**Flat vacuum suction cup, size 15, for robot grippers**

**Who needs it and why**
- Machine builders and maintenance crews pick small, smooth parts with robot grippers. They need a small flat cup that fits a common port and is quickly renewed when worn.
- We supply gripping components and have this one made under contract. It is a consumable and must be cheap.

**What it must do**
- Hold 8 N on smooth, dry work at 0.6 bar below the atmosphere.
- Carry 0.4 kg in a slow lift from above, at about half the holding force.
- Grip flat work, and convex work down to 20 mm radius.
- Take up 1.5 mm of height error as it grips.
- Let nothing hard touch the work.
- Stay in one piece under a straight pull of 16 N.

**What it fits**
- A G1/8 parallel vacuum port with 9 mm of thread, a 0.6 mm countersink and a 17 mm spot face. The installer adds a 1 mm sealing washer and tightens to at most 4 N m.

**Size and mass**
- At most 20 mm from the port face to the free lip.
- Inside a 20 mm circle, also while gripping.
- At most 10 g, because grippers carry many.

**Use and service**
- Indoors, 5 to 60 °C, with traces of machine oil.
- A worn lip is renewed at the machine in under a minute, without tools and without disturbing the sealed port.
- A 100 N sideways knock at the lip may cost the wearing part, but mustn't bend anything fixed in the port.

**Making it**
- 20,000 a year.
- The maker is a small shop for precision metal and moulded parts. It moulds no soft wall under 0.8 mm, tapering edges excepted, and assembles by hand.

The designer's answer:

## What 8 N asks of a size 15 cup

At 0.6 bar (0.06 N/mm²), 8 N needs an effective circle of √(4 × 8 / (π × 0.06)) = 13.0 mm. A lip seals somewhat inside its edge, so the free sealing circle must be larger. A 15.4 mm lip, sealing at 14.9 mm, would hold only an estimated 7.7 N on slippery dry work. I make the lip 16.5 mm across and the sealing circle 16 mm. In theory that gives π/4 × 16² × 0.06 = 12.1 N, which leaves a third for the loss.

The other load cases are:

- **Payload:** 0.4 × 9.81 = 3.9 N, half the holding force.
- **Straight pull:** 16 N between the soft lip and the port.
- **Sideways knock:** 100 N at the lip.
- **Tightening:** 4 N m on the thread.

## Renewing the lip without opening the port

The port stays sealed while the lip is changed, so the soft part must leave the threaded part by hand.

| Choice | Option | Result |
|---|---|---|
| Joining | Soft cup bonded to the metal | The port must be opened for every change. Loses. |
| | Cup clamped by a screw or band | Needs a tool. Loses. |
| | Cup stretched over a plain 5 mm spigot | Wet, it holds about 5 N against 16 N. Loses. |
| | Cup snapped over a headed spigot | The head carries the pull. Chosen. |
| Threaded part | Brass | 1.6 cm³ × 8.5 = 13.6 g, over the 10 g limit. Loses. |
| | Nylon | The knock puts 94 MPa in the neck, more than moist nylon bears. Loses. |
| | Aluminium | 1.6 cm³ × 2.7 = 4.3 g, and strong enough. Chosen. |
| Recess floor | Bare | Can settle on the work and shut the air passage. Loses. |
| | Ribbed | Stops the stroke and keeps the passage open. Chosen. |

The plain spigot's 5 N is generous. A 14% stretch at a modulus of 3 MPa gives 0.4 MPa. Over a contact of π × 5 × 5.5 = 86 mm², at a wet friction of 0.15, that is 5.2 N.

The product is therefore two pieces on one centre line: a nipple and a cup.

## The snap joint

The spigot has a neck 5 mm across and 3 mm long, then a head 6.5 mm across and 2.5 mm long. The cup's throat is moulded at 4.4 mm, so the neck stretches it by 5/4.4 − 1 = 14%. That stretch is the air seal.

Below the throat, a steep ramp at 65° to the axis opens into a 5.8 mm pocket. The back of the head presses into this ramp and draws the collar up against the hexagon. At 16 N, the projected ring behind the head, π/4 × (6.5² − 5²) = 13.5 mm², carries 1.2 MPa.

The head has a 25° lead-in. Its tip flat is about 4.3 mm across, narrower than the throat, so it enters before it stretches anything. The edges that pass the rubber are rounded by 0.3 mm, and the crest of the lead-in by 0.8 mm. The pocket leaves 0.3 mm under the tip, so the head doesn't bottom before the collar seats.

## A lip that flattens, and a floor that doesn't block

The skirt is a cone about 31° from the axis. The lip wall is about 0.8 mm thick, the thinnest that the maker moulds. From there, a sealing cone at 35° to the work tapers it to a flat land 0.25 mm wide. The narrow land lets the edge roll over and slide outward.

Six ribs have their tips 3 mm above the free lip, and this sets the stroke. With the lip flat, the undeformed floor stands 3.65 − 3 = 0.65 mm off the work at the 3 mm passage. The air way there is π × 3 × 0.65 = 6.1 mm², against 3.1 mm² in the nipple's 2 mm bore.

A ball of 20 mm radius rises 20 − √(20² − 8²) = 1.7 mm into the recess when it meets the sealing circle, so it stays below the ribs. At their inner ends, 3 mm from the axis, it rises 1.44 mm, and 3 − 1.44 = 1.56 mm of stroke is left. Ribs 1.7 mm above the lip would do for flat work, but would leave only 0.3 mm here.

The spigot's tip is 5.8 mm above the free lip. At full stroke, 2.8 mm still separates metal and work. Above the skirt, the cup narrows to a waist of about 10.2 mm, which lets the skirt tilt a little on work that isn't square.

## The neck, the thread and the spanner

The knock bends the neck where it meets the hexagon, 11.3 mm from the lip. The section modulus is π(5⁴ − 2⁴)/(32 × 5) = 12.0 mm³, so the stress is 100 × 11.3/12.0 = 94 MPa. A concentration of 2.3 at the 0.2 mm root radius brings it to about 217 MPa. Aluminium 6061-T6 yields at about 240 MPa.

The stud is 8.5 mm long. With the washer in place, 7.5 mm enters the port, which has 9 mm of thread. The 1.4 mm plain run-out lies within the washer and countersink. Taking off the countersink and the 0.8 mm end chamfer leaves 6.1 mm of full engagement, or 0.63 diameters. That is short of the usual one diameter.

At 4 N m and a nut factor of 0.2, the thread pulls 4000/(0.2 × 9.73) = 2,060 N. Half the root cylinder, π × 8.57 × 6.1/2 = 82 mm², carries this at 25 MPa. The alloy yields in shear at about 0.58 × 240 = 139 MPa, so the short engagement bears this load.

The hexagon is 14 mm across flats, a standard spanner size. Its 13.7 mm shoulder leaves a flat ring 1.7 mm wide outside the stud's root fillet. A 17 mm hexagon would be 19.6 mm over the corners and overhang the spot face.

## Two pieces at 20,000 a year

| Piece | Material | Process | What the process asks of the shape |
|---|---|---|---|
| Nipple | Aluminium 6061-T6 | Sawn from 14 mm hexagon bar, turned in two chuckings | Flats stay as drawn; everything else is round about one axis |
| Cup | Nitrile rubber (NBR), 55 Shore A | Transfer moulded and cured in a steel mould | Waist freed by two slides; socket formed by a pin that is stripped out |

Heading the nipple would still leave the thread, the undercut neck and the bore to be cut, so bar turning is simpler. The stud is cut first, while there is a long hexagon to hold. The spigot follows in soft jaws. The bore is 19.5 mm long, almost ten diameters, and is drilled from both ends.

Nitrile withstands machine oil and the temperature range. One piece of steel forms recess, lip and rim, so no parting line crosses the seal. The gate lies on top of the collar, where the hexagon hides its scar. As the socket pin leaves, its 5.8 mm head stretches the 4.4 mm throat by 32%, which cured rubber withstands. The ramp helps to open it, and the pin needs release agent.

The sealing washer is bought by the installer. There are no cables. Air runs through the passage and bore into the tool's own vacuum line.

## Fitting and changing the cup

1. Blow out the bore, and check the spigot for burrs and the rim for flash.
2. Wet the head and push the cup on along the axis, pressing on the recess floor and not on the lip.
3. See that the collar meets the hexagon all round, then test for leaks on clean glass.
4. Fit the washer, and screw the nipple into the port by its hexagon.
5. For service, peel the worn cup off sideways and push on a new, wetted one. The nipple stays in the port.

## Check against the brief

- **8 N holding force:** to be tested. Scaled up from the 15.4 mm lip, the estimate on slippery dry work is 7.7 × (16/14.9)² = 8.9 N, and at a friction of 0.7 it is 9.5 N. The recess is 1.3 mm deeper than that lip's, which costs some of the 0.9 N to spare.
- **0.4 kg at about half the holding force:** met on flat work by estimate, at 3.9 N against 7 N or more, also on oily work.
- **20 mm convex radius:** the recess clears it; sealing is to be tested.
- **1.5 mm of height error:** the ribs allow 3 mm on flat work and 1.56 mm on a 20 mm radius. On grippy work it is missed with vacuum alone: for the 15.4 mm lip, an estimated 1.1 mm at a friction of 0.7, and 0.5 mm at 0.98. The arm must then press the cup down, with about 6 N for that lip; strokes and force are to be measured on a sample of this one. A lip wall that the shop can mould is this stiff, so the miss stays open until the buyer answers: can the grippers press like that, if need be through a sprung holder? If not, the lip must be reshaped to flatten under vacuum alone.
- **Nothing hard touches the work:** met, with 2.8 mm clear on flat work and about 2.6 mm on a 20 mm radius.
- **16 N pull:** an estimated 29 N wet. It is missed when the loosest, softest cup is also oiled, at about 14.5 N. To be tested. A larger head would hold better but be harder to push on. It must grow all the same, until that oiled cup holds 16 N in a pull test and still goes on by hand.
- **G1/8 port and 4 N m:** met, with short thread engagement.
- **20 mm height:** met, at 17.8 mm with the washer.
- **20 mm circle:** met at rest, but not yet shown while gripping. The hexagon is 16.2 mm over its corners. The lip, swung flat about a root 5.7 mm from the axis, reaches 2 × (5.7 + √(2.55² + 3²)) = 19.3 mm. That takes the lip as stiff, so its spread must be measured on a sample before release, and the lip made smaller if it passes 20 mm.
- **10 g:** met, at about 5.5 g.
- **Oil and 5 to 60 °C:** suited by material; life is to be tested.
- **Change in under a minute without tools:** to be tested. The push is an estimated 11 N wet, but about 34 N on a dry, grippy head, where the cup only just seats. The larger head raises both, and a dry cup may then not seat.
- **100 N knock:** met by calculation for the nipple, with 94 MPa across the neck and 217 MPa at its root against 240 MPa; the cup may come off.
- **0.8 mm soft wall:** met, at 0.84 mm in the lip, except at the tapering edge.
- **Cheap:** not costed. There are two pieces, one mould and no fasteners. The shop must still work out mould cavities, cycle times and a price for 20,000 a year, so neither cost nor output is shown yet.

To the buyer: the model that follows still has the smaller head. Until the pull test has set its size, it holds up release, of the nipple as well as the cup's mould.

design.py (build123d, millimetres) builds the pieces and their assembly, and ends with product, the parts list, where each made piece names the folder of its shop programs. Its other words: bodies: what moves as one, the first standing still; joins: how the copies of a body hold; joints: a tree, each at 0 in the pose drawn; order: each copy with the way it comes from, and how far; show: about six seconds of the product at work; stands: false if it is held, hung or bolted down; mounted: what a wall, door or bench holds; part_of: the larger machine; limbs: a latch, tab or flap that bends as part of its piece; carries: the load of its use; yearly: how many are made in a year; spec: the ratings, loads, sizes and flows of such a product; tools: tool points with their payload.

FILE: design.py
"""Flat vacuum suction cup, size 15: a nitrile rubber cup snapped onto an aluminium G1/8 nipple."""

import math

from build123d import *


def tan(degrees):
    return math.tan(math.radians(degrees))


# Nipple: z = 0 is the underside of the hexagon.
thread_d = 9.728  # ISO 228-1 G1/8 A, into the tool's vacuum port
thread_pitch = 0.907  # 28 threads an inch
thread_runout = 1.4  # lies within the installer's 1 mm sealing washer and the port's 0.6 countersink
stud_length = 8.5
stud_chamfer = 0.8
stud_root_r = 0.3
hex_af = 14  # DIN 475 SW 14, for a spanner
hex_height = 5.5
shoulder_d = 13.7
hex_chamfer_angle = 35
bore_d = 2
bore_chamfer = 0.1
neck_d = 5
neck_length = 3
neck_root_r = 0.2
head_d = 6.5  # keeps a wet cup on, and a thumb still pushes the cup over it
head_length = 2.5
lead_length = 2  # leaves the tip's flat narrower than the cup's throat
lead_angle = 25
crest_r = 0.8
head_edge_r = 0.3  # no sharp edge meets the cup

stud_top = hex_height + stud_length
spigot_length = neck_length + head_length
corner_d = hex_af / math.cos(math.radians(30))
hex_chamfer_drop = (corner_d - shoulder_d) / 2 * tan(hex_chamfer_angle)
tip_d = head_d - 2 * lead_length * tan(lead_angle)

# Cup: z = 0 is the plane of the free lip.
# It is drawn as moulded, so it overlaps the spigot, which really stretches it and swells the collar by about 0.3
cup_height = 11.3
lip_d = 16.5
rim_height = 0.4
waist_d = 10
waist_z = 5.8
waist_r = 0.3
collar_foot_d = 12
collar_foot_z = 6.4
collar_foot_r = 1
collar_d = 13
collar_z = 8.8
collar_top_d = 12
lip_land = 0.25  # so narrow that the edge rolls over and slides outward on dry work
bevel_angle = 35  # of the sealing cone to the work: it tapers the lip to its edge
bevel_height = 0.6  # here the lip is 0.8 thick
bevel_r = 1
recess_angle = 59  # to the work: it keeps the lip's wall even
recess_depth = 3.3  # at the lip's root
recess_r = 0.5
floor_angle = 5  # the floor rises to the passage, and clears work of 15 radius
stroke = 3  # of the lip, until the ribs meet flat work: work of 20 radius leaves 1.5
rib_count = 6
rib_circle_d = 8
rib_length = 2
rib_width = 1
rib_draft = 10
passage_d = 3
throat_d = 4.4  # 12% under the neck, where it seals
throat_length = 3  # the head presses into the ramp under it, and draws the collar against the hexagon
mouth_length = 1
mouth_angle = 30
ramp_angle = 65  # to the axis: it catches behind the head, and cams the throat open as the mould's pin is drawn
pocket_d = 5.8
pocket_r = 0.5
tip_clearance = 0.3
draft = 1

seal_d = lip_d - 2 * lip_land
bevel_d = seal_d - 2 * bevel_height / tan(bevel_angle)
recess_floor_d = bevel_d - 2 * (recess_depth - bevel_height) / tan(recess_angle)
floor_z = recess_depth + (recess_floor_d - passage_d) / 2 * tan(floor_angle)
mouth_d = throat_d + 2 * mouth_length * tan(mouth_angle)
throat_z = cup_height - throat_length
ramp_z = throat_z - (pocket_d - throat_d) / 2 / tan(ramp_angle)
pocket_z = cup_height - spigot_length - tip_clearance

# Ratings
vacuum_bar = 0.6  # below the atmosphere: 12.1 N on the sealing circle
holding_force = 8  # N, on smooth, dry work
pull_off_force = 2 * holding_force
payload_kg = 0.4  # half the holding force

# The lip's motion
lip_root_d = recess_floor_d + 2 * (recess_depth - stroke) / tan(recess_angle)
lip_swing = math.degrees(math.atan2(stroke, (seal_d - lip_root_d) / 2))
lip_sectors = 16  # the lip is one unbroken ring that stretches as it spreads
sector_lap = 0.05  # of each sector over its neighbours


def corners(sketch, *points):
    """The sketch's vertices at the given (diameter, z)."""
    return [sketch.vertices().sort_by_distance((d / 2, z, 0))[0] for d, z in points]


def make_nipple():
    with BuildPart() as nipple:
        # Turned outline: head, neck, chamfered body and stud
        with BuildSketch(Plane.XZ) as outline:
            Polygon(
                (0, -spigot_length),
                (tip_d / 2, -spigot_length),
                (head_d / 2, lead_length - spigot_length),
                (head_d / 2, -neck_length),
                (neck_d / 2, -neck_length),
                (neck_d / 2, 0),
                (shoulder_d / 2, 0),
                (corner_d / 2, hex_chamfer_drop),
                (corner_d / 2, hex_height - hex_chamfer_drop),
                (shoulder_d / 2, hex_height),
                (thread_d / 2, hex_height),
                (thread_d / 2, stud_top),
                (0, stud_top),
                align=None,
            )
            chamfer(corners(outline, (thread_d, stud_top)), stud_chamfer)
            fillet(corners(outline, (thread_d, hex_height)), stud_root_r)
            fillet(corners(outline, (neck_d, 0), (neck_d, -neck_length)), neck_root_r)
            fillet(corners(outline, (head_d, lead_length - spigot_length)), crest_r)
            fillet(corners(outline, (tip_d, -spigot_length), (head_d, -neck_length)), head_edge_r)
        revolve(axis=Axis.Z)
        # Spanner flats
        with BuildSketch():
            RegularPolygon(hex_af / 2, 6, major_radius=False)
        extrude(amount=stud_top, both=True, mode=Mode.INTERSECT)
        # Vacuum bore, countersunk at both ends
        with Locations(Pos(0, 0, stud_top), Location((0, 0, -spigot_length), (180, 0, 0))):
            CounterSinkHole(bore_d / 2, bore_d / 2 + bore_chamfer, counter_sink_angle=90)
    return nipple.part


def make_cup():
    with BuildPart() as cup:
        # Rim, conical skirt, waist and barrel collar
        with BuildSketch(Plane.XZ) as outline:
            with BuildLine():
                Polyline(
                    (collar_top_d / 2, cup_height),
                    (0, cup_height),
                    (0, 0),
                    (lip_d / 2, 0),
                    (lip_d / 2, rim_height),
                    (waist_d / 2, waist_z),
                    (collar_foot_d / 2, collar_foot_z),
                )
                ThreePointArc((collar_foot_d / 2, collar_foot_z), (collar_d / 2, collar_z), (collar_top_d / 2, cup_height))
            make_face()
            fillet(corners(outline, (waist_d, waist_z)), waist_r)
            fillet(corners(outline, (collar_foot_d, collar_foot_z)), collar_foot_r)
        revolve(axis=Axis.Z)
        # Suction recess, which leaves a tapered lip that spreads under vacuum
        with BuildSketch(Plane.XZ) as recess:
            Polygon(
                (0, 0),
                (seal_d / 2, 0),
                (bevel_d / 2, bevel_height),
                (recess_floor_d / 2, recess_depth),
                (passage_d / 2, floor_z),
                (0, floor_z),
                align=None,
            )
            fillet(corners(recess, (bevel_d, bevel_height)), bevel_r)
            fillet(corners(recess, (recess_floor_d, recess_depth)), recess_r)
        revolve(axis=Axis.Z, mode=Mode.SUBTRACT)
        # Ribs end the stroke, and keep the floor off the work so that the passage stays open
        with BuildSketch(Plane.XY.offset(stroke)):
            with PolarLocations(rib_circle_d / 2, rib_count):
                SlotOverall(rib_length, rib_width)
        extrude(amount=floor_z - stroke, taper=-rib_draft)
        # Air passage, pocket for the head, release ramp, and throat with its lead-in
        with BuildSketch(Plane.XZ) as socket:
            Polygon(
                (0, floor_z),
                (passage_d / 2, floor_z),
                (passage_d / 2 + (pocket_z - floor_z) * tan(draft), pocket_z),
                (pocket_d / 2, pocket_z),
                (pocket_d / 2, ramp_z),
                (throat_d / 2, throat_z),
                (throat_d / 2, cup_height - mouth_length),
                (mouth_d / 2, cup_height),
                (0, cup_height),
                align=None,
            )
            fillet(corners(socket, (passage_d, pocket_z), (pocket_d, pocket_z), (pocket_d, ramp_z), (throat_d, throat_z)), pocket_r)
        revolve(axis=Axis.Z, mode=Mode.SUBTRACT)
    return cup.part


def lip_sector(k):
    """A sector of the lip, which swings out about its root until its edge is level with the ribs."""
    half = math.pi / lip_sectors
    turn = 2 * half * k
    radius = (lip_root_d + lip_d) / 4
    inner = radius * math.sin(math.pi / 4 - half)
    spans = []
    for along in (math.cos, math.sin):
        if radius * abs(along(turn)) > inner:
            ends = [math.copysign(end, along(turn)) for end in (inner, lip_d)]
        else:
            ends = [radius * along(turn + side) for side in (-half, half)]
        spans.append((min(ends) - sector_lap, max(ends) + sector_lap))
    return {
        "name": f"Cup-lip {k + 1}",
        "of": "Cup-1",
        "box": list(zip(*spans, (-sector_lap, stroke - sector_lap))),
        "at": [lip_root_d / 2 * math.cos(turn), lip_root_d / 2 * math.sin(turn), stroke],
        "axis": [math.sin(turn), -math.cos(turn), 0],
        "range": [0, lip_swing],
    }


lip = [lip_sector(k) for k in range(lip_sectors)]


def spread(share):
    """The whole lip at a share of its swing."""
    return {sector["name"]: share * lip_swing for sector in lip}


if __name__ == "__main__":
    assembly = Compound(children=[
        Location((0, 0, cup_height)) * make_nipple(),  # Nipple-1
        Location((0, 0, 0)) * make_cup(),  # Cup-1
    ])

product = {
    "name": "Flat vacuum suction cup 15, G1/8",
    "yearly": 20000,
    "part_of": "robot vacuum gripper",
    "stands": False,
    "mounted": ["Nipple-1"],  # screwed some seven turns into the tool's port, which isn't drawn and has no joint
    "pieces": {
        "Nipple": {
            "folder": "nipple",
            "material": "aluminium 6061-T6",
            "finish": "aluminium",
            "threads": [{"male": True, "d": thread_d, "pitch": thread_pitch, "from": [0, 0, stud_top], "to": [0, 0, hex_height + thread_runout]}],
        },
        "Cup": {"folder": "cup", "material": "rubber NBR", "finish": "dark grey rubber"},  # cured, 55 Shore A
    },
    "bodies": {"gripper": ["Nipple-1", "Cup-1"]},
    # A static, stretched-on seal. A worn cup is peeled off by hand, and a new one is wetted and pushed on.
    "joins": [["Cup-1", "Nipple-1", "snap"]],
    # Nothing is driven and nothing turns: the working motion is the lip's elastic stroke.
    # The few degrees that the waist gives on sloping work have no hinge
    "joints": [],
    "limbs": lip,
    "tools": [{"on": "Cup-1", "at": [0, 0, 0], "payload_kg": payload_kg}],
    "carries": [{"on": ["Cup-1"], "newtons": holding_force}],
    "order": [{"put": ["Nipple-1"]}, {"put": ["Cup-1"], "from": [0, 0, -1], "travel": 2 * spigot_length}],
    "show": [
        {"move": spread(0.25), "seconds": 1.2},  # the arm sets the lip on the work
        {"move": spread(1), "seconds": 1.2},  # the vacuum draws it flat
        {"move": spread(1), "seconds": 2},  # the work is held against the ribs
        {"move": spread(0), "seconds": 1.6},  # the line is vented, and the lip springs back
    ],
    "spec": {
        "size": [lip_d, lip_d, cup_height + stud_top],
        "grams": 5.5,
        "mates": [["Nipple-1", "G1/8"]],
        "loads": [{"on": "Cup-1", "newtons": pull_off_force, "way": [0, 0, -1], "at": [0, 0, floor_z]}],
        "flows": [{"of": "air", "bar": -vacuum_bar, "in": [0, 0, floor_z + 0.5], "out": [0, 0, cup_height + stud_top - 0.5], "bore": bore_d}],
    },
}
